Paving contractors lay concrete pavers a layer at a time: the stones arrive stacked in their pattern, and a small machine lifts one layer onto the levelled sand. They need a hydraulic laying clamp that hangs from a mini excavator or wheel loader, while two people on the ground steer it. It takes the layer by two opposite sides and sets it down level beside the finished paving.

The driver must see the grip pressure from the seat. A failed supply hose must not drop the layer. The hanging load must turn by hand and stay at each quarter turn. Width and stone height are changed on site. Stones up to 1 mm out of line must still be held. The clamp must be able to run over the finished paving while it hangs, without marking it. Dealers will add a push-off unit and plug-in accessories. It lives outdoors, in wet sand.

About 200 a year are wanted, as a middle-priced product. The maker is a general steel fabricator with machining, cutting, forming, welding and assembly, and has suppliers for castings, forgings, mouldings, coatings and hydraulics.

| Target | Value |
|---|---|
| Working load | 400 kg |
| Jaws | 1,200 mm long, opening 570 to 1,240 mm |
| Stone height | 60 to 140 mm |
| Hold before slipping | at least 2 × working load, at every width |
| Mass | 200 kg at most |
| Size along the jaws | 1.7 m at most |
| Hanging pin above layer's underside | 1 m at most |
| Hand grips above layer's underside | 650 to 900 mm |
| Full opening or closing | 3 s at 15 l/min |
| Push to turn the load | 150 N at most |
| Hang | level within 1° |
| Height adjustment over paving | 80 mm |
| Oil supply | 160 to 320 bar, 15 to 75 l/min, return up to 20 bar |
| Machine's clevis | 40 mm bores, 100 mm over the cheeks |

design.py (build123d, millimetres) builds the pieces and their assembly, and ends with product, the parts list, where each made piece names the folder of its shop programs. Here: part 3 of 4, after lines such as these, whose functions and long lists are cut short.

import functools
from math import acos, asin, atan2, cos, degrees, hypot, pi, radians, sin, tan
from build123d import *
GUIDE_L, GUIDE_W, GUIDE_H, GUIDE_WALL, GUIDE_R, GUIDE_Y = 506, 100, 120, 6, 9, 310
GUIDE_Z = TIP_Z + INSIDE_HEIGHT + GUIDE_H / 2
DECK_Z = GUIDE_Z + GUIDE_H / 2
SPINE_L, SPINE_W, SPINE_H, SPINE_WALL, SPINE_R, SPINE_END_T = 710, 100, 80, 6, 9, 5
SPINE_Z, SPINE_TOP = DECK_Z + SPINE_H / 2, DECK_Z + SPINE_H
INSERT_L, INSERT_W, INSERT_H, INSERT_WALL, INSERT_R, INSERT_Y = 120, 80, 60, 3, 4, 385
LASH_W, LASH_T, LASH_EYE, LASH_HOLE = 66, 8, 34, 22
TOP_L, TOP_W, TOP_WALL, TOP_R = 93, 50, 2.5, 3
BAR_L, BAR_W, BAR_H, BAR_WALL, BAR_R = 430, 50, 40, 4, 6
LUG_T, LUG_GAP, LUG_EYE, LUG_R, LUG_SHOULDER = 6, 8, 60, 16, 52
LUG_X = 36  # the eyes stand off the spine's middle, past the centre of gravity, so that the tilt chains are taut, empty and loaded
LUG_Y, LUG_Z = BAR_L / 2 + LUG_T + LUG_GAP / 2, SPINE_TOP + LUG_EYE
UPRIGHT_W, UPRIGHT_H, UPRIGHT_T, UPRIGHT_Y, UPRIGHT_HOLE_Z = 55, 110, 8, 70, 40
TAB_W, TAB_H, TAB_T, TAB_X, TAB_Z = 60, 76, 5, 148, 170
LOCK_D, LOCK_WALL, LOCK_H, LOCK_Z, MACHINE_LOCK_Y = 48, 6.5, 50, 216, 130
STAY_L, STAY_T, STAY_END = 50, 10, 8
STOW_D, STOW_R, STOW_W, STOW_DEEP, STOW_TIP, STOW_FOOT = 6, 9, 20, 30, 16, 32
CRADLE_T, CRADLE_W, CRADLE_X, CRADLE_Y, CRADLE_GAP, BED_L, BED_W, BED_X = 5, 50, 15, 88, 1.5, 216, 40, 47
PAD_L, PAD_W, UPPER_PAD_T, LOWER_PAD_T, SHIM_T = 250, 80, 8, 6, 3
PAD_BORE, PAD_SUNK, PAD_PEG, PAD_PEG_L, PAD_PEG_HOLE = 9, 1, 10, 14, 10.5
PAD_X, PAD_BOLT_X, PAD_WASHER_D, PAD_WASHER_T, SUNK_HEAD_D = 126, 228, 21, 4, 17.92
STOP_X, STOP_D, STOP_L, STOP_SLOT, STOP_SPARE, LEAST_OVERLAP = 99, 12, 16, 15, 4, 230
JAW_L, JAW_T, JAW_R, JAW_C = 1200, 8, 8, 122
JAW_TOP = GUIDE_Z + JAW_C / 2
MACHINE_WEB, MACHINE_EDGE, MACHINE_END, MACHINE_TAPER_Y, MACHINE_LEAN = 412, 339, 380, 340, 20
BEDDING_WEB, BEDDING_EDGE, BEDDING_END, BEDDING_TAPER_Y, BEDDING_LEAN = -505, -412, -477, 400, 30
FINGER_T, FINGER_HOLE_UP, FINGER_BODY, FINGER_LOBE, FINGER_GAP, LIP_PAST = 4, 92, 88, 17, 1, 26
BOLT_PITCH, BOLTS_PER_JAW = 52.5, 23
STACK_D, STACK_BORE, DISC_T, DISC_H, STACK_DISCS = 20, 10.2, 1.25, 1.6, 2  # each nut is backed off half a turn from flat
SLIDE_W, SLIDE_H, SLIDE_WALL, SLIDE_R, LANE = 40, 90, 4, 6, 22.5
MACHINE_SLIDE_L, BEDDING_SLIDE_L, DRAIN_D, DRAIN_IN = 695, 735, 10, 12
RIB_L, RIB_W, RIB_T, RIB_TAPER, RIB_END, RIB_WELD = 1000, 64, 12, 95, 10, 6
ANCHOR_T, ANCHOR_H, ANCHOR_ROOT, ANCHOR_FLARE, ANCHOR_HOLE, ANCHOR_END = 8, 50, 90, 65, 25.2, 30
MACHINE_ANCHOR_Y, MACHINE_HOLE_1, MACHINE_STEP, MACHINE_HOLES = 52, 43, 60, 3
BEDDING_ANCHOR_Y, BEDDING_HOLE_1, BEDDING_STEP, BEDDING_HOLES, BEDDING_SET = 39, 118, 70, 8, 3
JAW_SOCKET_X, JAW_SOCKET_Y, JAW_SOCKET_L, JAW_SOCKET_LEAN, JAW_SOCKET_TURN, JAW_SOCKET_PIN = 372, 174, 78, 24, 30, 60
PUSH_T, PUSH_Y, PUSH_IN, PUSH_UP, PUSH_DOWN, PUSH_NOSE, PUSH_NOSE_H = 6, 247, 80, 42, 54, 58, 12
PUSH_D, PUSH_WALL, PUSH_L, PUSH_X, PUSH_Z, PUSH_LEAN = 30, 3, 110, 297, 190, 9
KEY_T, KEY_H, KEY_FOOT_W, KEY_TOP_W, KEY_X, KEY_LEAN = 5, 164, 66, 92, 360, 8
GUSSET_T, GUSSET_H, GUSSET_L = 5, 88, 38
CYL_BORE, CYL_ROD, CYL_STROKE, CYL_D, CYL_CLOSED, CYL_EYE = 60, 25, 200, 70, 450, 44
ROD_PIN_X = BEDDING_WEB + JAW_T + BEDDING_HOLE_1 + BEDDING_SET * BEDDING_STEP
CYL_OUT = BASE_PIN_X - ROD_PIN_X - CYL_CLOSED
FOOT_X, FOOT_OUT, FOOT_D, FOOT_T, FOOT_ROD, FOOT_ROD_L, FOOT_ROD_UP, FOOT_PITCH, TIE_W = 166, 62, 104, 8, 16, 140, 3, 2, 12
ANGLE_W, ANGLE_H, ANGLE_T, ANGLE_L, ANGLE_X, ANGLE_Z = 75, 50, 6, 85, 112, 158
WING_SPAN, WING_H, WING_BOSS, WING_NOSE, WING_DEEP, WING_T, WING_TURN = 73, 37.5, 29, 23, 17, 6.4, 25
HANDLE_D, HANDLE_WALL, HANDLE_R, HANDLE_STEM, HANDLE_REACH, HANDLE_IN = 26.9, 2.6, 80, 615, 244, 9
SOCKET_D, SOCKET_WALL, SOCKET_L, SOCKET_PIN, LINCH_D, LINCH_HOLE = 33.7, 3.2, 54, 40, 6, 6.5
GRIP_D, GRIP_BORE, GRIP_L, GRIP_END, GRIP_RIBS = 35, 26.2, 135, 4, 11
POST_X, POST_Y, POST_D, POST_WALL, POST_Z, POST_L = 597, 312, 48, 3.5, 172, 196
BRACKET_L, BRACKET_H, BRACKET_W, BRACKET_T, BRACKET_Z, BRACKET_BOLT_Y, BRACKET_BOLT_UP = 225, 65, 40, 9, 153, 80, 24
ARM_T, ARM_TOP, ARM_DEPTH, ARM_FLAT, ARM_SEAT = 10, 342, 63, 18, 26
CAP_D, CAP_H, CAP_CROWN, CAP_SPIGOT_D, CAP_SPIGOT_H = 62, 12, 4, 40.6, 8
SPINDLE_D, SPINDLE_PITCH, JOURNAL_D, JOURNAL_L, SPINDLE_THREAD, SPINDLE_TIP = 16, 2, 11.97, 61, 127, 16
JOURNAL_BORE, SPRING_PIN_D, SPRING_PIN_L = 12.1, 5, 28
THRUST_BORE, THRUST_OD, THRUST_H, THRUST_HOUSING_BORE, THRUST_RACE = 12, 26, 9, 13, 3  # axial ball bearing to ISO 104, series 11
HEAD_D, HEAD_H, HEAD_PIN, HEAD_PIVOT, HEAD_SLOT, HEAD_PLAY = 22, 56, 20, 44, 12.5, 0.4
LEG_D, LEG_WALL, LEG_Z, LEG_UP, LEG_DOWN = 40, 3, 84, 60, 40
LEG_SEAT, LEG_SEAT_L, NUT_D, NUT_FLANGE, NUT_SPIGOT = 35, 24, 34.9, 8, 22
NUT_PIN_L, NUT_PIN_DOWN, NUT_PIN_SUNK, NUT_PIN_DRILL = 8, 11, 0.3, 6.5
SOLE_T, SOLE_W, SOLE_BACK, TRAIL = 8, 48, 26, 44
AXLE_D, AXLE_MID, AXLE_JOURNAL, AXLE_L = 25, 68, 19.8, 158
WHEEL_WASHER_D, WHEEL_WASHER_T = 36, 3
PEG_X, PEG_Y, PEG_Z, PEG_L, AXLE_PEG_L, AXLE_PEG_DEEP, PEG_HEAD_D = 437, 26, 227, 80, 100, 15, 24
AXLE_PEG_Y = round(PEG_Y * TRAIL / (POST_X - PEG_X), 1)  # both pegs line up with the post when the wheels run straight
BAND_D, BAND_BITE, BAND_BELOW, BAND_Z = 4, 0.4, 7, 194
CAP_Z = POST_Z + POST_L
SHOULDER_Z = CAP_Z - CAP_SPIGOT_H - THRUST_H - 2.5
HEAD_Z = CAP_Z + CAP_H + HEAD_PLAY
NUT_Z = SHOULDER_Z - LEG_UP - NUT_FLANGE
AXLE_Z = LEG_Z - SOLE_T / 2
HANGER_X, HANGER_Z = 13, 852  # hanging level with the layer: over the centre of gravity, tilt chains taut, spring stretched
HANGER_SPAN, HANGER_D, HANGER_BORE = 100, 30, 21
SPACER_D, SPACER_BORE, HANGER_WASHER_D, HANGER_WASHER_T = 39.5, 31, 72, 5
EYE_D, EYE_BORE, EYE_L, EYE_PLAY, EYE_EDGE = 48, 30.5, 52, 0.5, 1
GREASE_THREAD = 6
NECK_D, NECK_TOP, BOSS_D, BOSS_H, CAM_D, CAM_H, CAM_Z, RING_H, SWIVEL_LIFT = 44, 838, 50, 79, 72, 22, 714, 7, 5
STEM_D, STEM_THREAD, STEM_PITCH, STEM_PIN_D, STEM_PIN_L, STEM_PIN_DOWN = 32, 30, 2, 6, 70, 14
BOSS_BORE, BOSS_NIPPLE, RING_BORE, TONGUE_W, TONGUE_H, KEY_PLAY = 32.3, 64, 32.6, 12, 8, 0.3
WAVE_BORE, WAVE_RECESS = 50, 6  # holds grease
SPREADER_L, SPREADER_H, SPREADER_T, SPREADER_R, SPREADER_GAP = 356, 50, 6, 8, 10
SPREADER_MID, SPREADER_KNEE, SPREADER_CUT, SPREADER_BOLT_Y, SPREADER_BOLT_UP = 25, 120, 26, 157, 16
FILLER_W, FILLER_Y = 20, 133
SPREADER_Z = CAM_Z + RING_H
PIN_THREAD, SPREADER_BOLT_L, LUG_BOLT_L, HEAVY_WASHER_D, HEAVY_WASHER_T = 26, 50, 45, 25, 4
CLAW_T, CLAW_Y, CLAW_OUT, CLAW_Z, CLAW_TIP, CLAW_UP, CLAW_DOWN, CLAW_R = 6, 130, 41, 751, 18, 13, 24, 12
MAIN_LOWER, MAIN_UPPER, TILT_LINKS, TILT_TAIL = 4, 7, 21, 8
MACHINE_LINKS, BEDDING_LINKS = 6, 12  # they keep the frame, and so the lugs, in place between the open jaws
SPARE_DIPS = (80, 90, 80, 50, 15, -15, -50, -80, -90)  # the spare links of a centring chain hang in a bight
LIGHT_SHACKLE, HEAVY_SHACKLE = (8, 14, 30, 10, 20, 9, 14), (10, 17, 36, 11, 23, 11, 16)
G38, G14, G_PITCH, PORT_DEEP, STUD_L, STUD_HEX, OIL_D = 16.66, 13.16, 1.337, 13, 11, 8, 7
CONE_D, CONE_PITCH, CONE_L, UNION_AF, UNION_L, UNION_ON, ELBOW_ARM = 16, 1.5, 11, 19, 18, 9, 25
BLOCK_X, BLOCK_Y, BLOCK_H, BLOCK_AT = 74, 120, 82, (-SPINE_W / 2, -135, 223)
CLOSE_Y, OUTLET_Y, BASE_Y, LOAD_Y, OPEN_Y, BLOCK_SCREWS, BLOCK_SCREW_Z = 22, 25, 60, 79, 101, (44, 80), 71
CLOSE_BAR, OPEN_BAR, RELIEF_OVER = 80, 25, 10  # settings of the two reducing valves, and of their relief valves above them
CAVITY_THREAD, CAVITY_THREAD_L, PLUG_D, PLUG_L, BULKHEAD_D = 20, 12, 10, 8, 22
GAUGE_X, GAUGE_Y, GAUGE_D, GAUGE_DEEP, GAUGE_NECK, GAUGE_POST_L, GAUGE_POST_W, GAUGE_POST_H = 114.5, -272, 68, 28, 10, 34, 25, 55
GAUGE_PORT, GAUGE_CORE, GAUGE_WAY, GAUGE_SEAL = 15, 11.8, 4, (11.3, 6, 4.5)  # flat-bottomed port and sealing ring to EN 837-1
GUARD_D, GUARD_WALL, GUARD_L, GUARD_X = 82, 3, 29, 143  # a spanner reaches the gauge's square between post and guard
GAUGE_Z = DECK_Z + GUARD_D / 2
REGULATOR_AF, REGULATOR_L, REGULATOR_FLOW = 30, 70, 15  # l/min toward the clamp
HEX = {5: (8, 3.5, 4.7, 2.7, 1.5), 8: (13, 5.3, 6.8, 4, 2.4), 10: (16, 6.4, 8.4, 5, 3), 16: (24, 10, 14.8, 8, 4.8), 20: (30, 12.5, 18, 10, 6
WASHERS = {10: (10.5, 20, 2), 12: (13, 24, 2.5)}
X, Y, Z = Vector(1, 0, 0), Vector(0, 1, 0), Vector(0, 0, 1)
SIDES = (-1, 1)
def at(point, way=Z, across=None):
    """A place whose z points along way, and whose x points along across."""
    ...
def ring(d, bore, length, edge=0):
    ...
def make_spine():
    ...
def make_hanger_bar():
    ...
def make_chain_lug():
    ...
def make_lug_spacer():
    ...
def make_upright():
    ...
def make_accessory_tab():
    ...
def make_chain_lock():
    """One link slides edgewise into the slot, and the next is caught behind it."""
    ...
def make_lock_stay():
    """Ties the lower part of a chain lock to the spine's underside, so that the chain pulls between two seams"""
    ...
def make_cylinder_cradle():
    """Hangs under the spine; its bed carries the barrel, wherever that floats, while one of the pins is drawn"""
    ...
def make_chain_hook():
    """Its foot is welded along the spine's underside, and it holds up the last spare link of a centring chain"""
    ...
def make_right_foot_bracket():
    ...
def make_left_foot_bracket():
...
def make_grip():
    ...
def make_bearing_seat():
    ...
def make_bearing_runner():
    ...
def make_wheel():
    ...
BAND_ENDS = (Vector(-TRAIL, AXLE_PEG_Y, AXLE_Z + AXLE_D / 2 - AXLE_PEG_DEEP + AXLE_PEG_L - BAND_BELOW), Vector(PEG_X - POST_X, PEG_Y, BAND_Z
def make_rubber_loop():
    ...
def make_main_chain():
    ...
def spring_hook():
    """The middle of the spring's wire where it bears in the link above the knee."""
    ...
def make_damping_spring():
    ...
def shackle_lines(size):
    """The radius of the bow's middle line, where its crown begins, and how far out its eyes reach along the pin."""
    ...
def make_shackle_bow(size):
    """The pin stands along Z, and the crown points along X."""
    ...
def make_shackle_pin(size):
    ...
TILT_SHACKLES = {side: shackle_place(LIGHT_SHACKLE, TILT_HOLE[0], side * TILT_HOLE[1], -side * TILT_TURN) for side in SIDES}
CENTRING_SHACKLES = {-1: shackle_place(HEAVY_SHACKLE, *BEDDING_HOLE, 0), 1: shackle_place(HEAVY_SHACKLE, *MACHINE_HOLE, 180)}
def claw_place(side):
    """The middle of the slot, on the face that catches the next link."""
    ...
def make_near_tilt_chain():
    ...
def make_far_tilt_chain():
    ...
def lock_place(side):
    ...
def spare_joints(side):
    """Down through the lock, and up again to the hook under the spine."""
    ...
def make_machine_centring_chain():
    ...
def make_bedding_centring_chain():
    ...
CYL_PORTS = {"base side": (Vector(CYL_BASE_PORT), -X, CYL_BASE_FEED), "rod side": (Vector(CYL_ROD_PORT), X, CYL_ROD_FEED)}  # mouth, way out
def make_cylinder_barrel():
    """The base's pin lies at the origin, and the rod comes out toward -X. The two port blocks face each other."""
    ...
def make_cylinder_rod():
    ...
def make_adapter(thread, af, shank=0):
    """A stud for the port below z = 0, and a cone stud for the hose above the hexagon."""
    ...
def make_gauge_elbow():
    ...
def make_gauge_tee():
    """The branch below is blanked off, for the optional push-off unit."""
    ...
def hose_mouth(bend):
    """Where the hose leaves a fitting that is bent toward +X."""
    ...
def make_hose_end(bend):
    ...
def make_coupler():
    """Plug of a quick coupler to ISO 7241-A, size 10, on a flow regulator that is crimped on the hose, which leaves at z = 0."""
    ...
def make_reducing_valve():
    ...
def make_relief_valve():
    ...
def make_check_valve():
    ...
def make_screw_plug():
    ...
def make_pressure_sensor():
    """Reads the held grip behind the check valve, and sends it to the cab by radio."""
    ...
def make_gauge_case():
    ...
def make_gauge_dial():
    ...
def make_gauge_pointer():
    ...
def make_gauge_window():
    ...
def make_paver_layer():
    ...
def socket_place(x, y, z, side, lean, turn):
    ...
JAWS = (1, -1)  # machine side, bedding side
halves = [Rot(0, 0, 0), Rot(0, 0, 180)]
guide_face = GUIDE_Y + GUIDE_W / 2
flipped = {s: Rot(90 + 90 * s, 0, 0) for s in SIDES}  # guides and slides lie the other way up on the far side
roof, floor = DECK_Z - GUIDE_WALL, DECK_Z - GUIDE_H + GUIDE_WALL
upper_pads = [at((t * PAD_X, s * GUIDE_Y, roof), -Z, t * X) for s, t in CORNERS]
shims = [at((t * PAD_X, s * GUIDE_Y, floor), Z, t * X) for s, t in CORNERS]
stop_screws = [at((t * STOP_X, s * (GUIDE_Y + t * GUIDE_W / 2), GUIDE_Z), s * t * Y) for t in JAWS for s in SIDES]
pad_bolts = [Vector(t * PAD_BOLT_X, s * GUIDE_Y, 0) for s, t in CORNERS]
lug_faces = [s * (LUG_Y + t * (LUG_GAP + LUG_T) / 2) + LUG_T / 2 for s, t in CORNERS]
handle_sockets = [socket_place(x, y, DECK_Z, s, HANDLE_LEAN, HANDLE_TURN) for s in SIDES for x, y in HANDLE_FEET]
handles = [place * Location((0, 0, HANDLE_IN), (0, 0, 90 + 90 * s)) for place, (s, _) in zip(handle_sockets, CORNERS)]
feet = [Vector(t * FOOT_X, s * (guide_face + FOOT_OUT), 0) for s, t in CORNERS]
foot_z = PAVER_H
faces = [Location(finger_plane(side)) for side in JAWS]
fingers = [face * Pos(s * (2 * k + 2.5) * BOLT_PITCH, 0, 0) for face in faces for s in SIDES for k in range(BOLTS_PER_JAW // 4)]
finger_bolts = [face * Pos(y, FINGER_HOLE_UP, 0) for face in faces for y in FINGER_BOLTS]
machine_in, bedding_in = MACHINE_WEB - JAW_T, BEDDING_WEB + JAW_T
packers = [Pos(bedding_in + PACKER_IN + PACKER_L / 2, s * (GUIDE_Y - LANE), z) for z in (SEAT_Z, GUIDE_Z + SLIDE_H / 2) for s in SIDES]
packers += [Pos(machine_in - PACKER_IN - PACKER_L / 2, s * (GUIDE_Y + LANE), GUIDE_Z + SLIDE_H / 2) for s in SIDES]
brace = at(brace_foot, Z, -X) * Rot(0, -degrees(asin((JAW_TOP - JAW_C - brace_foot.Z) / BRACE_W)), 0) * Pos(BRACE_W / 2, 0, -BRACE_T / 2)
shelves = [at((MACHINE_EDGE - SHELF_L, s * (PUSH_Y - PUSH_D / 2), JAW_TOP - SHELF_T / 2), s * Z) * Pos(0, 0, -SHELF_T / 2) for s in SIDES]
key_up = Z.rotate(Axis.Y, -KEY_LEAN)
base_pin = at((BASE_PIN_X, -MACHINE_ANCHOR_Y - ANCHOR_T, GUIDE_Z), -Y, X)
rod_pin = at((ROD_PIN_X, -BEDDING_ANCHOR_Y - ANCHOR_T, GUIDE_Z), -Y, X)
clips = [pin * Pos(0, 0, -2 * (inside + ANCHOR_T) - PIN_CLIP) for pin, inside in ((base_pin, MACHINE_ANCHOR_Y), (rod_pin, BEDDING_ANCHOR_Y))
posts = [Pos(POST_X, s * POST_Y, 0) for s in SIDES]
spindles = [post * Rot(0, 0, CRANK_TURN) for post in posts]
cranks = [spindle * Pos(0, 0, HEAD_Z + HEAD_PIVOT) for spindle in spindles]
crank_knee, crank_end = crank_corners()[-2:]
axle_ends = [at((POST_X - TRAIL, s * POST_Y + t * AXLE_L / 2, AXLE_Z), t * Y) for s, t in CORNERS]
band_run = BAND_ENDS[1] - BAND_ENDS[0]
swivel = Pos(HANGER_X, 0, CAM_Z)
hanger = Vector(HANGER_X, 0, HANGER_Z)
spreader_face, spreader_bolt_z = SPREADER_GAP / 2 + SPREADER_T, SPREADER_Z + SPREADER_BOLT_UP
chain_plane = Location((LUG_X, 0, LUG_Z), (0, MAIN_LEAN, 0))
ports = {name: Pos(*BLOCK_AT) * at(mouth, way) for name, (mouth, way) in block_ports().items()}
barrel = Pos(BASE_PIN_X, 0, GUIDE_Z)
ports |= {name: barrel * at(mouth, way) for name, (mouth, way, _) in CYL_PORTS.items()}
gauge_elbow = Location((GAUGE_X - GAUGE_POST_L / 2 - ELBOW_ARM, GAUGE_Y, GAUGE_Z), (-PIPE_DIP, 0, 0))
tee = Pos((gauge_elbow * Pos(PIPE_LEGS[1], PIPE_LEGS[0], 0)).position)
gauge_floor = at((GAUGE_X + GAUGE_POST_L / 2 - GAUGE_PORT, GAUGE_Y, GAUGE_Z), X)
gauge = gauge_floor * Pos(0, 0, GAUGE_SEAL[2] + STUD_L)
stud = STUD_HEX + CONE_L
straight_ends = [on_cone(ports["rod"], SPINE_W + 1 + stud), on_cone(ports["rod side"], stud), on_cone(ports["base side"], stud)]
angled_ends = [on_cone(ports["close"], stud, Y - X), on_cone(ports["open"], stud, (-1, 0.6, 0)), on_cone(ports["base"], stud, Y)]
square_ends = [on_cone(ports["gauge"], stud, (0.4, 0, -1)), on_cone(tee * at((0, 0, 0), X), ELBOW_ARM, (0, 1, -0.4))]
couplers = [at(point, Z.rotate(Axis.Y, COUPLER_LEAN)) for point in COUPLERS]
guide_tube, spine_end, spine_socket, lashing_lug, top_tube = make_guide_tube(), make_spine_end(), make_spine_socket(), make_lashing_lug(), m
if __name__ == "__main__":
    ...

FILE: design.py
    chain_lug, upright, chain_lock, lock_stay, handle_socket = make_chain_lug(), make_upright(), make_chain_lock(), make_lock_stay(), make_handle_socket()
    upper_pad, lower_pad, pad_shim, pad_bolt, pad_peg = make_upper_pad(), make_lower_pad(), make_pad_shim(), make_sunk_screw(8, 35, SUNK_HEAD_D, 5), make_spring_pin(PAD_PEG, PAD_PEG_L)
    right_bracket, left_bracket, foot_disc, foot_rod, tie_bar = make_right_foot_bracket(), make_left_foot_bracket(), make_foot_disc(), make_foot_rod(), make_tie_bar()
    machine_slide, bedding_slide, machine_anchor, bedding_anchor = make_machine_slide(), make_bedding_slide(), make_machine_anchor(), make_bedding_anchor()
    jaw_socket, push_off_plate, push_off_socket, side_finger, middle_finger = make_jaw_socket(), make_push_off_plate(), make_push_off_socket(), make_finger(), make_middle_finger()
    handle, grip, linch_pin, linch_bow, wing_nut, disc_springs, r_clip = make_handle(), make_grip(), make_linch_pin(), make_linch_bow(), make_wing_nut(), make_disc_springs(), make_r_clip()
    post_bracket, post_arm, post_tube, post_cap, spindle = make_post_bracket(), make_post_arm(), make_post_tube(), make_post_cap(), make_spindle()
    bearing_runner, bearing_seat, push_off_shelf = make_bearing_runner(), make_bearing_seat(), make_push_off_shelf()
    crank_head, crank, crank_sleeve, leg, leg_nut, leg_sole, axle = make_crank_head(), make_crank(), make_crank_sleeve(), make_leg(), make_leg_nut(), make_leg_sole(), make_axle()
    wheel, wheel_washer, rubber_loop, arm_peg, axle_peg = make_wheel(), ring(WHEEL_WASHER_D, 10.5, WHEEL_WASHER_T), make_rubber_loop(), make_peg(PEG_L), make_peg(AXLE_PEG_L)
    spacer_sleeve, hanger_washer, spreader_plate, tilt_claw, main_chain = make_spacer_sleeve(), make_hanger_washer(), make_spreader_plate(), make_tilt_claw(), make_main_chain()
    lug_spacer, spreader_filler, chain_hook, slide_packer = make_lug_spacer(), make_spreader_filler(), make_chain_hook(), make_slide_packer()
    shackle_bow, shackle_pin, grease_nipple, stop_screw = make_shackle_bow(LIGHT_SHACKLE), make_shackle_pin(LIGHT_SHACKLE), make_grease_nipple(), make_cap_screw(STOP_D, STOP_L, 18, 10)
    reducing_valve, relief_valve, screw_plug = make_reducing_valve(), make_relief_valve(), make_screw_plug()
    adapter, coupler, hose_ends = make_adapter(G38, 22), make_coupler(), {bend: make_hose_end(bend) for bend in (0, 45, 90)}
    m5x30, m10x20, m10x25, m10x30, spreader_bolt, lug_bolt = (make_bolt(*size) for size in [(5, 30), (10, 20), (10, 25), (10, 30), (10, SPREADER_BOLT_L), (10, LUG_BOLT_L)])
    lock_m5, lock_m8, lock_m10, thin_m10, nut_m16 = make_nut(5, locking=True), make_nut(8, locking=True), make_nut(10, locking=True), make_nut(10, thin=True), make_nut(16)
    pad_washer, washer_m10, washer_m12, spring_pin = ring(PAD_WASHER_D, 8.4, PAD_WASHER_T), make_washer(10), make_washer(12), make_spring_pin(SPRING_PIN_D, SPRING_PIN_L)
    block_screw, nut_pin, heavy_washer = make_cap_screw(6, 80, 10, 5), make_spring_pin(SPRING_PIN_D, NUT_PIN_L), ring(HEAVY_WASHER_D, 10.5, HEAVY_WASHER_T)
    heavy_bow, heavy_pin = make_shackle_bow(HEAVY_SHACKLE), make_shackle_pin(HEAVY_SHACKLE)

    assembly = Compound(children=[
        *[Pos(0, s * GUIDE_Y, GUIDE_Z) * flipped[s] * guide_tube for s in SIDES],  # Guide tube
        Pos(0, 0, SPINE_Z) * make_spine(),  # Spine-1
        *[at((0, s * SPINE_L / 2, SPINE_Z), s * Y) * spine_end for s in SIDES],  # Spine end
        *[Pos(0, s * (INSERT_Y - INSERT_L / 2), SPINE_Z) * spine_socket for s in SIDES],  # Spine socket
        *[half * at((0, LASH_T - INSERT_Y, SPINE_Z + INSERT_H / 2), -Y) * lashing_lug for half in halves],  # Lashing lug
        Pos(0, 0, SPINE_TOP + BAR_H / 2) * make_hanger_bar(),  # Hanger bar-1
        *[at((0, y, SPINE_TOP), -Y) * chain_lug for y in lug_faces],  # Chain lug
        *[at((-BAR_W / 2, s * LUG_Y + LUG_GAP / 2, SPINE_TOP), -Y) * lug_spacer for s in SIDES],  # Lug spacer
        *[Pos(0, s * (LUG_Y + LUG_GAP / 2 + LUG_T + TOP_L / 2), SPINE_TOP + TOP_W / 2) * top_tube for s in SIDES],  # Top tube

        *[at((-UPRIGHT_T / 2, s * UPRIGHT_Y, SPINE_TOP + BAR_H), X) * upright for s in SIDES],  # Upright
        at((TAB_X, GUIDE_Y - GUIDE_W / 2 - TAB_W, TAB_Z), X) * make_accessory_tab(),  # Accessory tab-1
        *[at(lock_place(side), Z, side * X) * chain_lock for side in JAWS],  # Chain lock
        *[at((side * SPINE_W / 2, lock_place(side).Y - side * STAY_T / 2, LOCK_Z), side * Y, -side * X) * lock_stay for side in JAWS],  # Lock stay
        Pos(CRADLE_X, 0, DECK_Z) * make_cylinder_cradle(),  # Cylinder cradle-1
        *[at((spare_joints(side)[-1].X - side * STOW_W / 2, lock_place(side).Y, DECK_Z), Z, side * X) * chain_hook for side in JAWS],  # Chain hook
        *[half * Pos(ANGLE_X, -guide_face, ANGLE_Z) * right_bracket for half in halves],  # Right foot bracket
        *[half * Pos(ANGLE_X, guide_face, ANGLE_Z) * left_bracket for half in reversed(halves)],  # Left foot bracket
        *[place * handle_socket for place in handle_sockets],  # Handle socket
        Pos(GAUGE_X, GAUGE_Y, DECK_Z) * make_gauge_post(),  # Gauge post-1
        at((GUARD_X, GAUGE_Y, GAUGE_Z), X) * make_gauge_guard(),  # Gauge guard-1
        *[place * upper_pad for place in upper_pads],  # Upper pad
        *[place * pad_shim for place in shims],  # Pad shim
        *[place * Pos(0, 0, SHIM_T) * lower_pad for place in shims],  # Lower pad
        *[Pos(p + Z * (floor - GUIDE_WALL + PAD_PEG_L)) * pad_peg for p in pad_bolts],  # Pad peg
        *[at(p + Z * (roof - UPPER_PAD_T + PAD_SUNK), -Z) * pad_bolt for p in pad_bolts],  # Pad bolt
        *[Pos(p + Z * DECK_Z) * pad_washer for p in pad_bolts],  # Pad washer
        *[Pos(p + Z * (DECK_Z + PAD_WASHER_T)) * lock_m8 for p in pad_bolts],  # Pad nut
        *[place * stop_screw for place in stop_screws],  # Stop screw
        *[at((UPRIGHT_T / 2, s * UPRIGHT_Y, SPINE_TOP + BAR_H + UPRIGHT_HOLE_Z), X) * m10x25 for s in SIDES],  # Upright bolt
        *[at((-UPRIGHT_T / 2, s * UPRIGHT_Y, SPINE_TOP + BAR_H + UPRIGHT_HOLE_Z), -X) * lock_m10 for s in SIDES],  # Upright nut
        *[place * handle for place in handles],  # Handle
        *[place * at((HANDLE_REACH + GRIP_END - GRIP_L, 0, HANDLE_STEM), X) * grip for place in handles],  # Grip
        *[place * Pos(0, 0, SOCKET_PIN) * linch_pin for place in handle_sockets],  # Linch pin
        *[place * Pos(0, 0, SOCKET_PIN) * linch_bow for place in handle_sockets],  # Linch bow

        *[Pos(p + Z * foot_z) * foot_disc for p in feet],  # Foot disc
        *[at(p + Z * (foot_z + FOOT_ROD_UP), -Z) * foot_rod for p in feet],  # Foot rod
        *[Pos(0, s * (guide_face + FOOT_OUT), foot_z + FOOT_T + TIE_W / 2) * tie_bar for s in SIDES],  # Tie bar
        *[at(p + Z * ANGLE_Z, -Z) * nut_m16 for p in feet],  # Foot nut
        *[Location(p + Z * (ANGLE_Z + ANGLE_T), (0, 0, WING_TURN)) * wing_nut for p in feet],  # Wing nut

        make_machine_beam(),  # Machine beam-1
        make_bedding_beam(),  # Bedding beam-1
        *[Pos(machine_in - MACHINE_SLIDE_L / 2, s * (GUIDE_Y + LANE), GUIDE_Z) * flipped[s] * machine_slide for s in SIDES],  # Machine slide
        *[Pos(bedding_in + BEDDING_SLIDE_L / 2, s * (GUIDE_Y - LANE), GUIDE_Z) * flipped[s] * halves[1] * bedding_slide for s in SIDES],  # Bedding slide
        *[place * slide_packer for place in packers],  # Slide packer
        Pos(machine_in, 0, GUIDE_Z - SLIDE_H / 2 - RIB_T) * make_jaw_rib(),  # Jaw rib-1
        brace * make_jaw_brace(),  # Jaw brace-1
        *[at((machine_in, s * (MACHINE_ANCHOR_Y + ANCHOR_T / 2) - ANCHOR_T / 2, GUIDE_Z), Y, -X) * machine_anchor for s in SIDES],  # Machine anchor
        *[at((bedding_in, s * BEDDING_ANCHOR_Y, GUIDE_Z), s * Y, X) * bedding_anchor for s in SIDES],  # Bedding anchor
        *[socket_place(JAW_SOCKET_X, JAW_SOCKET_Y, JAW_TOP, s, JAW_SOCKET_LEAN, JAW_SOCKET_TURN) * jaw_socket for s in SIDES],  # Jaw socket
        *[at((MACHINE_EDGE, s * (PUSH_Y + PUSH_T / 2) + PUSH_T / 2, JAW_TOP), -Y) * push_off_plate for s in SIDES],  # Push-off plate
        *[Location((PUSH_X, s * (PUSH_Y - PUSH_D / 2), PUSH_Z), (0, -PUSH_LEAN, 0)) * push_off_socket for s in SIDES],  # Push-off socket
        *[place * push_off_shelf for place in shelves],  # Push-off shelf
        at((KEY_X, 0, JAW_TOP), Y.cross(key_up)) * make_keyhole_plate(),  # Keyhole plate-1
        at((KEY_X + KEY_T / key_up.Z, GUSSET_T / 2, JAW_TOP), -Y) * make_gusset(),  # Gusset-1
        *[place * side_finger for place in fingers],  # Finger
        *[face * middle_finger for face in faces],  # Middle finger
        *[place * Rot(180, 0, 0) * m10x30 for place in finger_bolts],  # Finger bolt
        *[place * Pos(0, 0, FINGER_T + JAW_T) * disc_springs for place in finger_bolts],  # Disc spring pack
        *[place * Pos(0, 0, FINGER_T + JAW_T + STACK_DISCS * DISC_H) * lock_m10 for place in finger_bolts],  # Finger nut

        barrel * make_cylinder_barrel(),  # Cylinder barrel-1
        barrel * Pos(-CYL_OUT, 0, 0) * make_cylinder_rod(),  # Cylinder rod-1
        base_pin * make_base_pin(),  # Base pin-1
        rod_pin * make_rod_pin(),  # Rod pin-1
        *[place * r_clip for place in clips],  # R-clip
        Pos(*BLOCK_AT) * make_valve_block(),  # Valve block-1
        *[Pos(*BLOCK_AT) * at((-BLOCK_X, y, BLOCK_SCREW_Z), -X) * block_screw for y in BLOCK_SCREWS],  # Block screw
        ports["close reducer"] * reducing_valve,  # Closing reducer-1
        ports["open reducer"] * reducing_valve,  # Opening reducer-1
        ports["close relief"] * relief_valve,  # Closing relief-1
        ports["open relief"] * relief_valve,  # Opening relief-1
        ports["check"] * make_check_valve(),  # Check valve-1
        ports["sensor"] * make_pressure_sensor(),  # Pressure sensor-1
        *[ports[name] * screw_plug for name in ("lower plug", "relief plug")],  # Screw plug
        *[ports[name] * adapter for name in ("base", "rod side", "base side", "close", "open")],  # Adapter
        ports["gauge"] * make_adapter(G14, 19),  # Gauge adapter-1
        ports["rod"] * make_adapter(G38, 24, SPINE_W + 1),  # Bulkhead adapter-1
        *[place * hose_ends[0] for place in straight_ends],  # Straight hose end
        *[place * hose_ends[45] for place in angled_ends],  # Angled hose end
        *[place * hose_ends[90] for place in square_ends],  # Square hose end
        *[place * coupler for place in couplers],  # Coupler
        gauge_elbow * make_gauge_elbow(),  # Gauge elbow-1
        gauge_elbow * make_gauge_pipe(),  # Gauge pipe-1
        tee * make_gauge_tee(),  # Gauge tee-1
        gauge_floor * ring(*GAUGE_SEAL),  # Gauge seal-1
        gauge * make_gauge_case(),  # Gauge case-1
        gauge * make_gauge_dial(),  # Gauge dial-1
        gauge * make_gauge_pointer(),  # Gauge pointer-1
        gauge * make_gauge_window(),  # Gauge window-1

        *[Pos(MACHINE_WEB, s * POST_Y, BRACKET_Z) * post_bracket for s in SIDES],  # Post bracket
        *[at((MACHINE_WEB + BRACKET_T, s * POST_Y + ARM_T / 2, BRACKET_Z + BRACKET_T), -Y) * post_arm for s in SIDES],  # Post arm
        *[post * Pos(0, 0, POST_Z) * post_tube for post in posts],  # Post tube
        *[post * Pos(0, 0, CAP_Z) * post_cap for post in posts],  # Post cap
        *[at((MACHINE_WEB + BRACKET_T, y, BRACKET_Z + BRACKET_BOLT_UP), X) * m10x30 for y in BRACKET_BOLTS],  # Bracket bolt
        *[at((machine_in, y, BRACKET_Z + BRACKET_BOLT_UP), -X) * lock_m10 for y in BRACKET_BOLTS],  # Bracket nut
        *[place * Pos(0, 0, SHOULDER_Z) * spindle for place in spindles],  # Spindle
        *[post * Pos(0, 0, SHOULDER_Z) * washer_m12 for post in posts],  # Spindle washer
        *[post * Pos(0, 0, CAP_Z - CAP_SPIGOT_H - THRUST_H) * bearing_runner for post in posts],  # Bearing runner
        *[post * at((0, 0, CAP_Z - CAP_SPIGOT_H), -Z) * bearing_seat for post in posts],  # Bearing seat
        *[place * Pos(0, 0, HEAD_Z) * crank_head for place in spindles],  # Crank head
        *[place * at((SPRING_PIN_L / 2, 0, SHOULDER_Z + z), X) * spring_pin for z in SPINDLE_HOLES for place in spindles],  # Spring pin
        *[place * crank for place in cranks],  # Crank
        *[place * at(crank_end, crank_knee - crank_end, Y) * crank_sleeve for place in cranks],  # Crank sleeve
        *[place * at(Y * (-HEAD_D / 2), -Y) * m5x30 for place in cranks],  # Crank bolt
        *[place * at(Y * (HEAD_D / 2), Y) * lock_m5 for place in cranks],  # Crank nut
        *[post * Pos(0, 0, LEG_Z) * leg for post in posts],  # Leg
        *[post * Pos(0, 0, NUT_Z) * leg_nut for post in posts],  # Leg nut
        *[post * at((0, LEG_D / 2 - NUT_PIN_SUNK, NUT_Z - NUT_PIN_DOWN), Y) * nut_pin for post in posts],  # Nut pin
        *[post * Pos(0, 0, LEG_Z - SOLE_T) * leg_sole for post in posts],  # Leg sole
        *[post * at((-TRAIL, 0, AXLE_Z), Y, Z) * axle for post in posts],  # Axle
        *[end * Pos(0, 0, (AXLE_MID - AXLE_L) / 4) * wheel for end in axle_ends],  # Wheel
        *[end * wheel_washer for end in axle_ends],  # Wheel washer
        *[end * Pos(0, 0, WHEEL_WASHER_T) * m10x20 for end in axle_ends],  # Wheel bolt
        *[post * Pos(BAND_ENDS[0] + Z * BAND_BELOW) * axle_peg for post in posts],  # Axle peg
        *[Pos(PEG_X, s * POST_Y + PEG_Y, PEG_Z) * arm_peg for s in SIDES],  # Arm peg
        *[Pos(PEG_X, s * POST_Y + PEG_Y, BRACKET_Z + z) * thin_m10 for z in (BRACKET_T, -HEX[10][3]) for s in SIDES],  # Peg nut
        *[post * Pos(-TRAIL, AXLE_PEG_Y, AXLE_Z + AXLE_D / 2) * thin_m10 for post in posts],  # Axle nut
        *[post * at(BAND_ENDS[0], band_run.cross(Z.cross(band_run)), band_run) * rubber_loop for post in posts],  # Rubber loop

        at(hanger + Y * (HANGER_SPAN / 2 + HANGER_WASHER_T), Y) * make_bolt(20, 140),  # Hanger bolt-1
        at(hanger - Y * (HANGER_SPAN / 2 + HANGER_WASHER_T), -Y) * make_nut(20, locking=True),  # Hanger nut-1
        *[at(hanger + Y * (s * HANGER_SPAN / 2), s * Y) * hanger_washer for s in SIDES],  # Hanger washer
        at(hanger - Y * (HANGER_SPAN / 2), Y) * make_hanger_sleeve(),  # Hanger sleeve-1
        *[at(hanger + Y * (s * HANGER_SPAN / 2), -s * Y) * spacer_sleeve for s in SIDES],  # Spacer sleeve
        at(hanger - Y * (EYE_L / 2), Y) * make_hanger_eye(),  # Hanger eye-1
        at(hanger + X * (EYE_D / 2), X) * grease_nipple,  # Grease nipple-1
        swivel * at((0, BOSS_D / 2, RING_H + BOSS_NIPPLE), Y) * grease_nipple,  # Grease nipple-2
        swivel * make_swivel_stem(),  # Swivel stem-1
        swivel * make_detent_cam(),  # Detent cam-1
        swivel * at(STEM_PIN_WAY * (STEM_PIN_L / 2) - Z * STEM_PIN_DOWN, STEM_PIN_WAY) * make_spring_pin(STEM_PIN_D, STEM_PIN_L),  # Stem pin-1
        swivel * make_detent_ring(),  # Detent ring-1
        swivel * Pos(0, 0, RING_H) * make_swivel_boss(),  # Swivel boss-1
        *[Pos(HANGER_X, 0, SPREADER_Z + SPREADER_H / 2) * half * spreader_plate for half in halves],  # Spreader plate
        *[Pos(HANGER_X, s * FILLER_Y, SPREADER_Z) * spreader_filler for s in SIDES],  # Spreader filler
        *[at(claw_place(s) + Y * ((s + 1) * CLAW_T / 2), -Y) * tilt_claw for s in SIDES],  # Tilt claw
        *[at((HANGER_X + spreader_face, s * SPREADER_BOLT_Y, spreader_bolt_z), X) * spreader_bolt for s in SIDES],  # Spreader bolt
        *[at((HANGER_X - spreader_face, s * SPREADER_BOLT_Y, spreader_bolt_z), -X) * heavy_washer for s in SIDES],  # Spreader washer
        *[at((HANGER_X - spreader_face - HEAVY_WASHER_T, s * SPREADER_BOLT_Y, spreader_bolt_z), -X) * lock_m10 for s in SIDES],  # Spreader nut
        *[chain_plane * half * Pos(0, LUG_Y, 0) * main_chain for half in reversed(halves)],  # Main chain
        chain_plane * at((0, 0, spring_hook().Z), Y) * make_damping_spring(),  # Damping spring-1
        *[at((LUG_X, s * (LUG_Y + LUG_GAP / 2 + LUG_T), LUG_Z), s * Y) * lug_bolt for s in SIDES],  # Lug bolt
        *[at((LUG_X, s * BAR_L / 2, LUG_Z), -s * Y) * washer_m10 for s in SIDES],  # Lug washer
        *[at((LUG_X, s * (BAR_L / 2 - WASHERS[10][2]), LUG_Z), -s * Y) * lock_m10 for s in SIDES],  # Lug nut
        make_near_tilt_chain(),  # Near tilt chain-1
        make_far_tilt_chain(),  # Far tilt chain-1
        make_machine_centring_chain(),  # Machine centring chain-1
        make_bedding_centring_chain(),  # Bedding centring chain-1
        *[place * shackle_bow for place in TILT_SHACKLES.values()],  # Shackle bow
        *[place * shackle_pin for place in TILT_SHACKLES.values()],  # Shackle pin
        *[place * heavy_bow for place in CENTRING_SHACKLES.values()],  # Heavy shackle bow
        *[place * heavy_pin for place in CENTRING_SHACKLES.values()],  # Heavy shackle pin

        make_paver_layer(),  # Paver layer-1
    ])

    def copies(name, *numbers):
        """Copy names; two numbers in a tuple are a run."""
        return [f"{name}-{k}" for n in numbers or [1] for k in (range(n[0], n[1] + 1) if isinstance(n, tuple) else [n])]

    def each(names, *numbers):
        return [copy for name in names.split(", ") for copy in copies(name, *numbers)]

    def made(material, names, finish="zinc steel", **more):
        return {name: {"folder": name.lower().replace(" ", "_").replace("-", "_"), "material": material, "finish": finish, **more} for name in names.split(", ")}

    def standard(size, names):
        return {name: {"bought": size, "finish": "zinc steel"} for name in names.split(", ")}

    def bought(name, grams, material="steel", finish="zinc steel", **more):
        return {"bought": name, "material": material, "finish": finish, "grams": grams, **more}

    def thread(male, d, pitch, start, end):
        return {"male": male, "d": d, "pitch": pitch, "from": list(start), "to": list(end)}

    def put(names, way, travel, **more):
        """One step for each copy, which comes from that way."""
        return [{"put": [name], "from": list(way), "travel": travel, **more} for name in ([names] if isinstance(names, str) else names)]

    def fed(names, *path):
        """One step for each copy, which comes by several straight moves, listed from its place outward."""
        return [{"put": [name], "path": [list(move) for move in path]} for name in names]

    def together(names, way, travel):
        return [{"put": names, "from": list(way), "travel": travel}]

    def group(name, first, *steps):
        return [{"group": name, "steps": [{"put": first.split(", ")}, *[step for part in steps for step in part]]}]

    def out(place):
        return Plane(place).z_dir

    def mouth(body, place, bend, leaving):
        end = place * hose_mouth(bend)
        return [body, list(end.position), list(out(end) * (1 if leaving else -1))]

    def hose(d, *through):
        return {"d": d, "finish": "black rubber", "through": list(through)}

    def via(body, *points):
        return [[body, list(p)] for p in points]

    BOTH, FOUR, ENDS = (1, 2), (1, 4), ("near", "far")
    port_stud = lambda d: thread(True, d, G_PITCH, (0, 0, 0), (0, 0, -STUD_L))
    cone_stud = lambda way, tip: thread(True, CONE_D, CONE_PITCH, way * (tip - CONE_L), way * tip)
    union_nut = [thread(False, CONE_D, CONE_PITCH, (0, 0, 0), (0, 0, UNION_ON))]
    cavity_stud = [thread(True, CAVITY_THREAD, 1.5, (0, 0, 0), (0, 0, -CAVITY_THREAD_L))]
    cylinder = "hydraulic cylinder 60/25 x 200, double-acting, cross tubes for 25 mm pins, 250 bar"
    reducer = "pressure reducing valve cartridge M20 x 1.5 with seals and free return, 350 bar, 40 l/min"
    relief = "direct-acting relief valve cartridge M20 x 1.5 with seals, 350 bar, 40 l/min"
    gauge_name = "back-entry pressure gauge 63, glycerine filled, 0 to 160 bar, G1/4 B to EN 837-1"
    shackle_name = "dee shackle with screw pin 10, bow 8, jaw 14, working load 750 kg, zinc-plated"
    heavy_shackle_name = "alloy steel shackle with screw pin 11, bow 10, jaw 17, working load 2 t, galvanized"
    shackle_thread = lambda male, size: thread(male, size[3], 1.5, (0, 0, (2 if male else 0) - size[1] / 2), (0, 0, -shackle_lines(size)[2]))
    bearing_name = "axial ball bearing 12 x 26 x 9, greased, 16.6 kN static"
    pin_bolt = lambda length, grams: bought(f"hexagon bolt ISO 4014 M10 x {length}, plain shank {length - PIN_THREAD}, class 10.9, zinc flake", grams,
                                            threads=[thread(True, 10, 1.5, (0, 0, PIN_THREAD - length), (0, 0, -length))])
    linch_name = "tube pin 6 x 40 with spring wire clip, zinc-plated"
    chain = lambda count: bought(f"long-link chain 6 x 32, grade 80, {count} links, breaking load 45 kN, zinc-plated", 21 * count)

    pieces = {
        **made("structural steel S355", "Guide tube, Spine, Spine socket, Top tube, Hanger bar, Machine slide, Bedding slide, Machine anchor, Bedding anchor, Chain lug, Lashing lug"),
        **made("structural steel S355", "Machine beam, Bedding beam"),  # the cold-forming grade S355MC, which folds at one thickness
        **made("structural steel S355", "Jaw rib, Jaw brace, Slide packer, Chain lock, Lock stay, Tilt claw, Handle, Gauge pipe, Hanger eye, Swivel boss"),
        **made("structural steel S355", "Swivel stem", threads=[thread(True, STEM_THREAD, STEM_PITCH, (0, 0, -CAM_H), (0, 0, STEM_THREAD_END))]),
        **made("structural steel S355", "Post bracket, Post arm, Crank head, Crank, Leg sole, Axle"),
        **made("mild steel S235", "Spine end, Upright, Accessory tab, Chain hook, Right foot bracket, Left foot bracket, Handle socket, Gauge post, Gauge guard"),
        **made("mild steel S235", "Jaw socket, Push-off plate, Push-off socket, Keyhole plate, Gusset, Foot disc, Tie bar, Post tube, Post cap, Crank sleeve, Leg"),
        **made("mild steel S235", "Hanger washer, Hanger sleeve, Spacer sleeve, Spreader plate, Spreader filler, Lug spacer, Cylinder cradle, Push-off shelf"),
        **made("steel C45", "Detent ring"),
        **made("steel C45", "Detent cam", threads=[thread(False, STEM_THREAD, STEM_PITCH, (0, 0, -WAVE_RECESS), (0, 0, -CAM_H))]),
        **made("steel C45", "Spindle", threads=[thread(True, SPINDLE_D, SPINDLE_PITCH, (0, 0, 0), (0, 0, -SPINDLE_THREAD))]),
        **made("phosphor bronze", "Leg nut", "bronze", threads=[thread(False, SPINDLE_D, SPINDLE_PITCH, (0, 0, NUT_FLANGE), (0, 0, -NUT_SPIGOT))]),
        **made("alloy steel 42CrMo4", "Base pin, Rod pin"),
        **made("spring steel", "Finger, Middle finger", "black paint"),
        **made("aluminium 7075-T6", "Valve block", "aluminium"),
        **made("acetal (POM)", "Upper pad, Lower pad, Pad shim", "black plastic"),
        # Screws are class 8.8. Wheel bolts, block screws, stop screws, shackle pins and peg nuts are set with thread locker.
        # The lock nuts of the spreader's, lugs' and cranks' bolts are run on only until they touch, since these bolts are pins;
        # those of the pads' bolts are only snugged, since they clamp acetal.
        **standard("ISO4017 M10x30", "Finger bolt, Bracket bolt"), **standard("ISO4017 M10x25", "Upright bolt"), **standard(f"ISO4762 M{STOP_D}x{STOP_L}", "Stop screw"),
        **standard("ISO4017 M10x20", "Wheel bolt"), **standard("ISO10642 M8x35", "Pad bolt"), **standard("ISO4017 M5x30", "Crank bolt"),

        **standard("ISO4017 M20x140", "Hanger bolt"), **standard("ISO4762 M6x80", "Block screw"), **standard("ROD M16x140", "Foot rod"),
        **standard("ISO7040 M10", "Finger nut, Upright nut, Bracket nut, Spreader nut, Lug nut"), **standard("ISO7040 M8", "Pad nut"), **standard("ISO7040 M5", "Crank nut"),
        **standard("ISO7040 M20", "Hanger nut"), **standard("ISO4035 M10", "Peg nut, Axle nut"), **standard("ISO4032 M16", "Foot nut"),
        **standard("ISO7089 M10", "Lug washer"), **standard("ISO7089 M12", "Spindle washer"),
        "Spreader bolt": pin_bolt(SPREADER_BOLT_L, 40),  # the main chains bear on the plain shanks, which reach into both plates
        "Lug bolt": pin_bolt(LUG_BOLT_L, 37),
        "Spreader washer": bought("heavy washer 10.5 x 25 x 4, DIN 7349, zinc steel", 13),
        "Shackle bow": bought(shackle_name, 61, threads=[shackle_thread(False, LIGHT_SHACKLE)]),
        "Shackle pin": bought(shackle_name, 27, threads=[shackle_thread(True, LIGHT_SHACKLE)]),
        "Heavy shackle bow": bought(heavy_shackle_name, 105, threads=[shackle_thread(False, HEAVY_SHACKLE)]),
        "Heavy shackle pin": bought(heavy_shackle_name, 42, threads=[shackle_thread(True, HEAVY_SHACKLE)]),
        "Bearing runner": bought(bearing_name, 14, "bearing steel 100Cr6", "steel"),
        "Bearing seat": bought(bearing_name, 8, "bearing steel 100Cr6", "steel"),
        "Wing nut": bought("wing nut M16, German form, span 73, steel", 95, threads=[thread(False, FOOT_ROD, FOOT_PITCH, (0, 0, 0), (0, 0, WING_DEEP))]),
        "Wheel washer": bought("large washer 10.5 x 36 x 3, zinc steel", 22),
        "Pad washer": bought("heavy washer 8.4 x 21 x 4, DIN 7349, zinc steel", 9),
        "Disc spring pack": bought("disc springs 20 x 10.2 x 1.25, 2480 N, two in series, 3.5 free", 4.6, "spring steel"),
        "Spring pin": bought("slotted spring pin ISO 8752 5 x 28, heavy duty, 17.54 kN", 2.6, "spring steel"),
        "Nut pin": bought("slotted spring pin ISO 8752 5 x 8, heavy duty, 17.54 kN", 0.7, "spring steel"),
        "Stem pin": bought("slotted spring pin ISO 8752 6 x 70, heavy duty, 26.04 kN", 9.5, "spring steel"),
        "Pad peg": bought("slotted spring pin ISO 8752 10 x 14, heavy duty, 70.16 kN", 5.3, "spring steel"),
        "R-clip": bought("R-clip 4 mm, for 16 to 20 mm pin, DIN11024, zinc-plated", 18, "spring steel", flexible=True),
        "Linch pin": bought(linch_name, 17),
        "Linch bow": bought(linch_name, 7, "spring steel", flexible=True),
        "Grease nipple": bought("cone grease nipple M6, straight, zinc-plated", 3, threads=[thread(True, GREASE_THREAD, 1, (0, 0, -5.5), (0, 0, 0))]),
        "Axle peg": bought("carriage bolt M10 x 100, DIN 603, class 8.8, zinc plated", 72, threads=[thread(True, 10, 1.5, (0, 0, 26 - AXLE_PEG_L), (0, 0, -AXLE_PEG_L))]),
        "Arm peg": bought("carriage bolt M10 x 80, DIN 603, class 8.8, zinc plated", 60, threads=[thread(True, 10, 1.5, (0, 0, 26 - PEG_L), (0, 0, -PEG_L))]),
        "Rubber loop": bought("rubber tension ring 60 x 4, EPDM, 90 free when laid flat", 4, "rubber EPDM", "black rubber"),
        "Grip": bought("ribbed handle grip for 27 mm tube, 135 long, soft PVC", 65, "TPE", "#d8323c plastic"),
        "Wheel": bought("polyamide wheel 125 x 38, bore 20, plain bearing, 275 kg", 370, "PA6", "#eeeefa plastic"),
        "Main chain": chain(MAIN_LOWER + MAIN_UPPER + 1),
        "Near tilt chain": chain(TILT_LINKS + TILT_TAIL + 1),
        "Far tilt chain": chain(TILT_LINKS + TILT_TAIL + 1),
        "Machine centring chain": chain(MACHINE_LINKS + len(SPARE_DIPS) + 2),
        "Bedding centring chain": chain(BEDDING_LINKS + len(SPARE_DIPS) + 2),
        "Damping spring": bought("extension spring 6 x 40, 24 coils, hooks, 249 free, 14 N/mm, zinc-plated", 610, "spring steel"),
        "Cylinder barrel": bought(cylinder, 5600, finish="#33353d paint", threads=[thread(False, G38, G_PITCH, port, port - way * PORT_DEEP) for port, way, _ in CYL_PORTS.values()]),
        "Cylinder rod": bought(cylinder, 3200, "steel, hard chromed", "chrome"),
        "Closing reducer": bought(f"{reducer}, set to {CLOSE_BAR} bar", 190, threads=cavity_stud),
        "Opening reducer": bought(f"{reducer}, set to {OPEN_BAR} bar", 190, threads=cavity_stud),
        "Closing relief": bought(f"{relief}, set to {CLOSE_BAR + RELIEF_OVER} bar", 170, threads=cavity_stud),
        "Opening relief": bought(f"{relief}, set to {OPEN_BAR + RELIEF_OVER} bar", 170, threads=cavity_stud),
        "Check valve": bought("pilot-operated check valve cartridge M20 x 1.5 with seals, pilot ratio 2, 350 bar, 40 l/min", 130, threads=cavity_stud),
        "Pressure sensor": bought("radio pressure sensor M10 x 1 with soft seal and battery, 0 to 160 bar, with display for the cab", 140, "stainless steel 304", "stainless steel",
                                  threads=[thread(True, PLUG_D, 1, (0, 0, 0), (0, 0, -PLUG_L))]),
        "Screw plug": bought("screw plug DIN908 M10x1 with soft seal, steel, hexagon socket 5", 7, threads=[thread(True, PLUG_D, 1, (0, 0, 0), (0, 0, -PLUG_L))]),
        "Adapter": bought("straight stud fitting 10L, G3/8 with soft seal, 400 bar", 45, threads=[port_stud(G38), cone_stud(Z, stud)]),
        "Gauge adapter": bought("straight stud fitting 10L, G1/4 with soft seal, 400 bar", 32, threads=[port_stud(G14), cone_stud(Z, stud)]),
        "Bulkhead adapter": bought("long stud fitting 10L, G3/8 with soft seal, 400 bar", 320, threads=[port_stud(G38), cone_stud(Z, SPINE_W + 1 + stud)]),
        "Gauge elbow": bought("adjustable elbow fitting 10L, G1/4, with cutting ring and nut, 400 bar", 95, threads=[thread(True, G14, G_PITCH, X * ELBOW_ARM, X * (ELBOW_ARM + STUD_L))]),
        "Gauge tee": bought("tee fitting 10L with cutting rings, nuts and blanking stub, 400 bar", 150, threads=[cone_stud(X, ELBOW_ARM)]),
        "Straight hose end": bought("crimped hose end DN8, M16 x 1.5, straight, 350 bar", 70, threads=union_nut),
        "Angled hose end": bought("crimped hose end DN8, M16 x 1.5, 45 degrees, 350 bar", 76, threads=union_nut),
        "Square hose end": bought("crimped hose end DN8, M16 x 1.5, 90 degrees, 350 bar", 80, threads=union_nut),
        "Coupler": bought(f"quick coupler plug ISO 7241-A, size 10, with pressure-compensated flow regulator, {REGULATOR_FLOW} l/min inward, free outward, on a crimped hose end, 350 bar", 530),
        "Gauge case": bought(gauge_name, 210, "stainless steel 304", "stainless steel", threads=[port_stud(G14)]),
        "Gauge seal": bought("sealing edge ring for G1/4 gauge ports, 11.3 x 6 x 4.5, steel", 2.5),
        "Gauge dial": bought(gauge_name, 6, "aluminium", "#c9cdf0 paint"),
        "Gauge pointer": bought(gauge_name, 0.2, "aluminium", "black paint"),
        "Gauge window": bought(gauge_name, 7, "PC", "clear"),
        "Paver layer": bought("layer of double-T concrete pavers 200 x 160 x 80", 142000, "concrete", "#a9aab6 paint", prop=True),
    }

    frame_weldment = [*each("Guide tube, Spine end, Spine socket, Lashing lug, Top tube, Lug spacer, Upright, Chain lock, Lock stay, Chain hook, Right foot bracket, Left foot bracket", BOTH),
                      *each("Chain lug, Handle socket", FOUR), *each("Spine, Hanger bar, Accessory tab, Gauge post, Gauge guard, Cylinder cradle")]
    machine_fingers = [*copies("Finger", (1, 10)), "Middle finger-1", *each("Finger bolt, Disc spring pack, Finger nut", (1, BOLTS_PER_JAW))]
    bedding_fingers = [*copies("Finger", (11, 20)), "Middle finger-2", *each("Finger bolt, Disc spring pack, Finger nut", (BOLTS_PER_JAW + 1, 2 * BOLTS_PER_JAW))]
    bodies = {
        "carrier": [*each("Hanger bolt, Hanger nut, Hanger sleeve"), *each("Hanger washer, Spacer sleeve, Coupler", BOTH)],
        "stem": each("Hanger eye, Grease nipple, Swivel stem, Detent cam, Stem pin"),
        "spreader": [*each("Swivel boss, Detent ring, Damping spring, Near tilt chain, Far tilt chain"), "Grease nipple-2",
                     *each("Spreader plate, Spreader filler, Tilt claw, Spreader bolt, Spreader washer, Spreader nut, Main chain", BOTH)],
        "frame": [*frame_weldment, *each("Upper pad, Lower pad, Pad shim, Pad peg, Pad bolt, Pad washer, Pad nut, Stop screw, Handle, Grip, Linch pin, Linch bow", FOUR), *copies("Angled hose end", (1, 3)), *copies("Adapter", 4, 5),
                  *each("Upright bolt, Upright nut, Lug bolt, Lug washer, Lug nut, Block screw, Screw plug, Square hose end", BOTH), "Straight hose end-1",
                  *each("Valve block, Closing reducer, Opening reducer, Closing relief, Opening relief, Check valve, Adapter, Gauge adapter, Bulkhead adapter, Pressure sensor"),
                  *each("Gauge elbow, Gauge pipe, Gauge tee, Gauge seal, Gauge case, Gauge dial, Gauge pointer, Gauge window")],
        "barrel": ["Cylinder barrel-1", *each("Adapter, Straight hose end", 2, 3)],
        "rod": ["Cylinder rod-1"],
        "base pin": ["Base pin-1"], "rod pin": ["Rod pin-1"], "base clip": ["R-clip-1"], "rod clip": ["R-clip-2"],
        "machine jaw": [*each("Machine beam, Jaw rib, Keyhole plate, Gusset, Machine centring chain"), *copies("Slide packer", 5, 6), *machine_fingers, *each("Bracket bolt, Bracket nut, Peg nut", FOUR), *each("Heavy shackle bow, Heavy shackle pin", 2),
                        *each("Machine slide, Machine anchor, Jaw socket, Push-off plate, Push-off socket, Push-off shelf, Post bracket, Post arm, Post tube, Post cap, Bearing seat, Arm peg, Rubber loop", BOTH)],
        "bedding jaw": [*each("Bedding beam, Jaw brace, Bedding centring chain"), *copies("Slide packer", FOUR), *bedding_fingers, *each("Bedding slide, Bedding anchor", BOTH), *each("Shackle bow, Shackle pin", BOTH), *each("Heavy shackle bow, Heavy shackle pin")],
        "layer": ["Paver layer-1"],
    }

    def joint(name, kind, on, moves, point, axis, **more):
        return {"name": name, "type": kind, "on": on, "moves": moves, "at": list(point), "axis": list(axis), **more}

    # The jaws float in the guides; the centring chains narrow that to whichever links are caught in their locks.
    # With its pin drawn and its chains unhooked, each jaw is slid to another hole of its anchors; the stop screws keep it in the guides.
    # Stroke (200), three machine holes (120) and the six outer bedding holes (350) give openings of 570 to 1,240 mm.
    machine_room, bedding_room, eye_room = MACHINE_EDGE - GUIDE_L / 2, -BEDDING_EDGE - GUIDE_L / 2, MACHINE_HOLE_1 - CYL_EYE / 2
    machine_out, bedding_out = (length - web + GUIDE_L / 2 - LEAST_OVERLAP for length, web in ((MACHINE_SLIDE_L, machine_in), (BEDDING_SLIDE_L, -bedding_in)))
    clip_out, base_out, rod_out, lift = 50, 140, 114, 100
    empty = {"layer": lift}
    joints = [
        joint("hanger pivot", "hinge", "carrier", "stem", hanger, Y, slack=True, holds_by="load"),
        joint("swivel", "turn-slide", "stem", "spreader", swivel.position, Z, range={"slide": [0, SWIVEL_LIFT], "turn": [-90, 90]}, holds_by=["Detent ring-1", "Detent cam-1"]),
        joint("tilt", "hinge", "spreader", "frame", (LUG_X, 0, LUG_Z), Y, slack=True, holds_by="load"),
        joint("float", "slide", "frame", "barrel", barrel.position, X, range=[-machine_room, bedding_room], after=empty),
        joint("grip", "slide", "barrel", "rod", (ROD_PIN_X, 0, GUIDE_Z), -X, range=[-CYL_OUT, CYL_STROKE - CYL_OUT], after=empty),
        joint("base clip", "slide", "barrel", "base clip", clips[0].position, -X, range=[0, clip_out], comes_out=True, holds_by=["R-clip-1", "Base pin-1"]),
        joint("rod clip", "slide", "rod", "rod clip", clips[1].position, -X, range=[0, clip_out], comes_out=True, holds_by=["R-clip-2", "Rod pin-1"]),
        joint("base pin", "slide", "barrel", "base pin", base_pin.position, -Y, range=[0, base_out], comes_out=True, after={"base clip": clip_out}),
        joint("rod pin", "slide", "rod", "rod pin", rod_pin.position, -Y, range=[0, rod_out], comes_out=True, after={"rod clip": clip_out}),
        joint("machine width", "slide", "barrel", "machine jaw", barrel.position, X, range=[-eye_room, machine_out],
              after={**empty, "base clip": clip_out, "base pin": base_out}, holds_by=["Base pin-1", "Machine anchor-1"]),
        joint("bedding width", "slide", "rod", "bedding jaw", (ROD_PIN_X, 0, GUIDE_Z), -X, range=[-bedding_room, bedding_out],
              after={**empty, "rod clip": clip_out, "rod pin": rod_out}, holds_by=["Rod pin-1", "Bedding anchor-1"]),
        joint("layer", "slide", "frame", "layer", (0, 0, 0), -Z, range=[0, lift], comes_out=True, after={"grip": 30}, holds_by=["Middle finger-2", "Paver layer-1"]),
    ]
    stops = [{"joint": "float", "at": -machine_room, "between": ["Machine beam-1", "Guide tube-1"]},
             {"joint": "float", "at": bedding_room, "between": ["Bedding beam-1", "Guide tube-1"]},
             {"joint": "bedding width", "at": -bedding_room, "between": ["Bedding beam-1", "Guide tube-1"]},
             {"joint": "machine width", "at": -eye_room, "between": ["Machine beam-1", "Cylinder barrel-1"]},
             {"joint": "machine width", "at": machine_out, "between": ["Machine slide-1", "Stop screw-1"]},
             {"joint": "bedding width", "at": bedding_out, "between": ["Bedding slide-1", "Stop screw-3"]},
             {"joint": "grip", "at": -CYL_OUT, "between": ["Cylinder rod-1", "Cylinder barrel-1"]},
             {"joint": "grip", "at": CYL_STROKE - CYL_OUT, "between": ["Cylinder rod-1", "Cylinder barrel-1"]}]
    couples = []
    slings = [["Near tilt chain-1", "spreader", "bedding jaw"], ["Far tilt chain-1", "spreader", "bedding jaw"],
              ["Machine centring chain-1", "frame", "machine jaw"], ["Bedding centring chain-1", "frame", "bedding jaw"]]
    springs = []
    foot_up, foot_down, turn = ANGLE_Z - HEX[16][2] - foot_z - FOOT_T - TIE_W, 40, SPINDLE_PITCH / 360
    rod_stands = foot_z + FOOT_ROD_UP + FOOT_ROD_L - ANGLE_Z - ANGLE_T
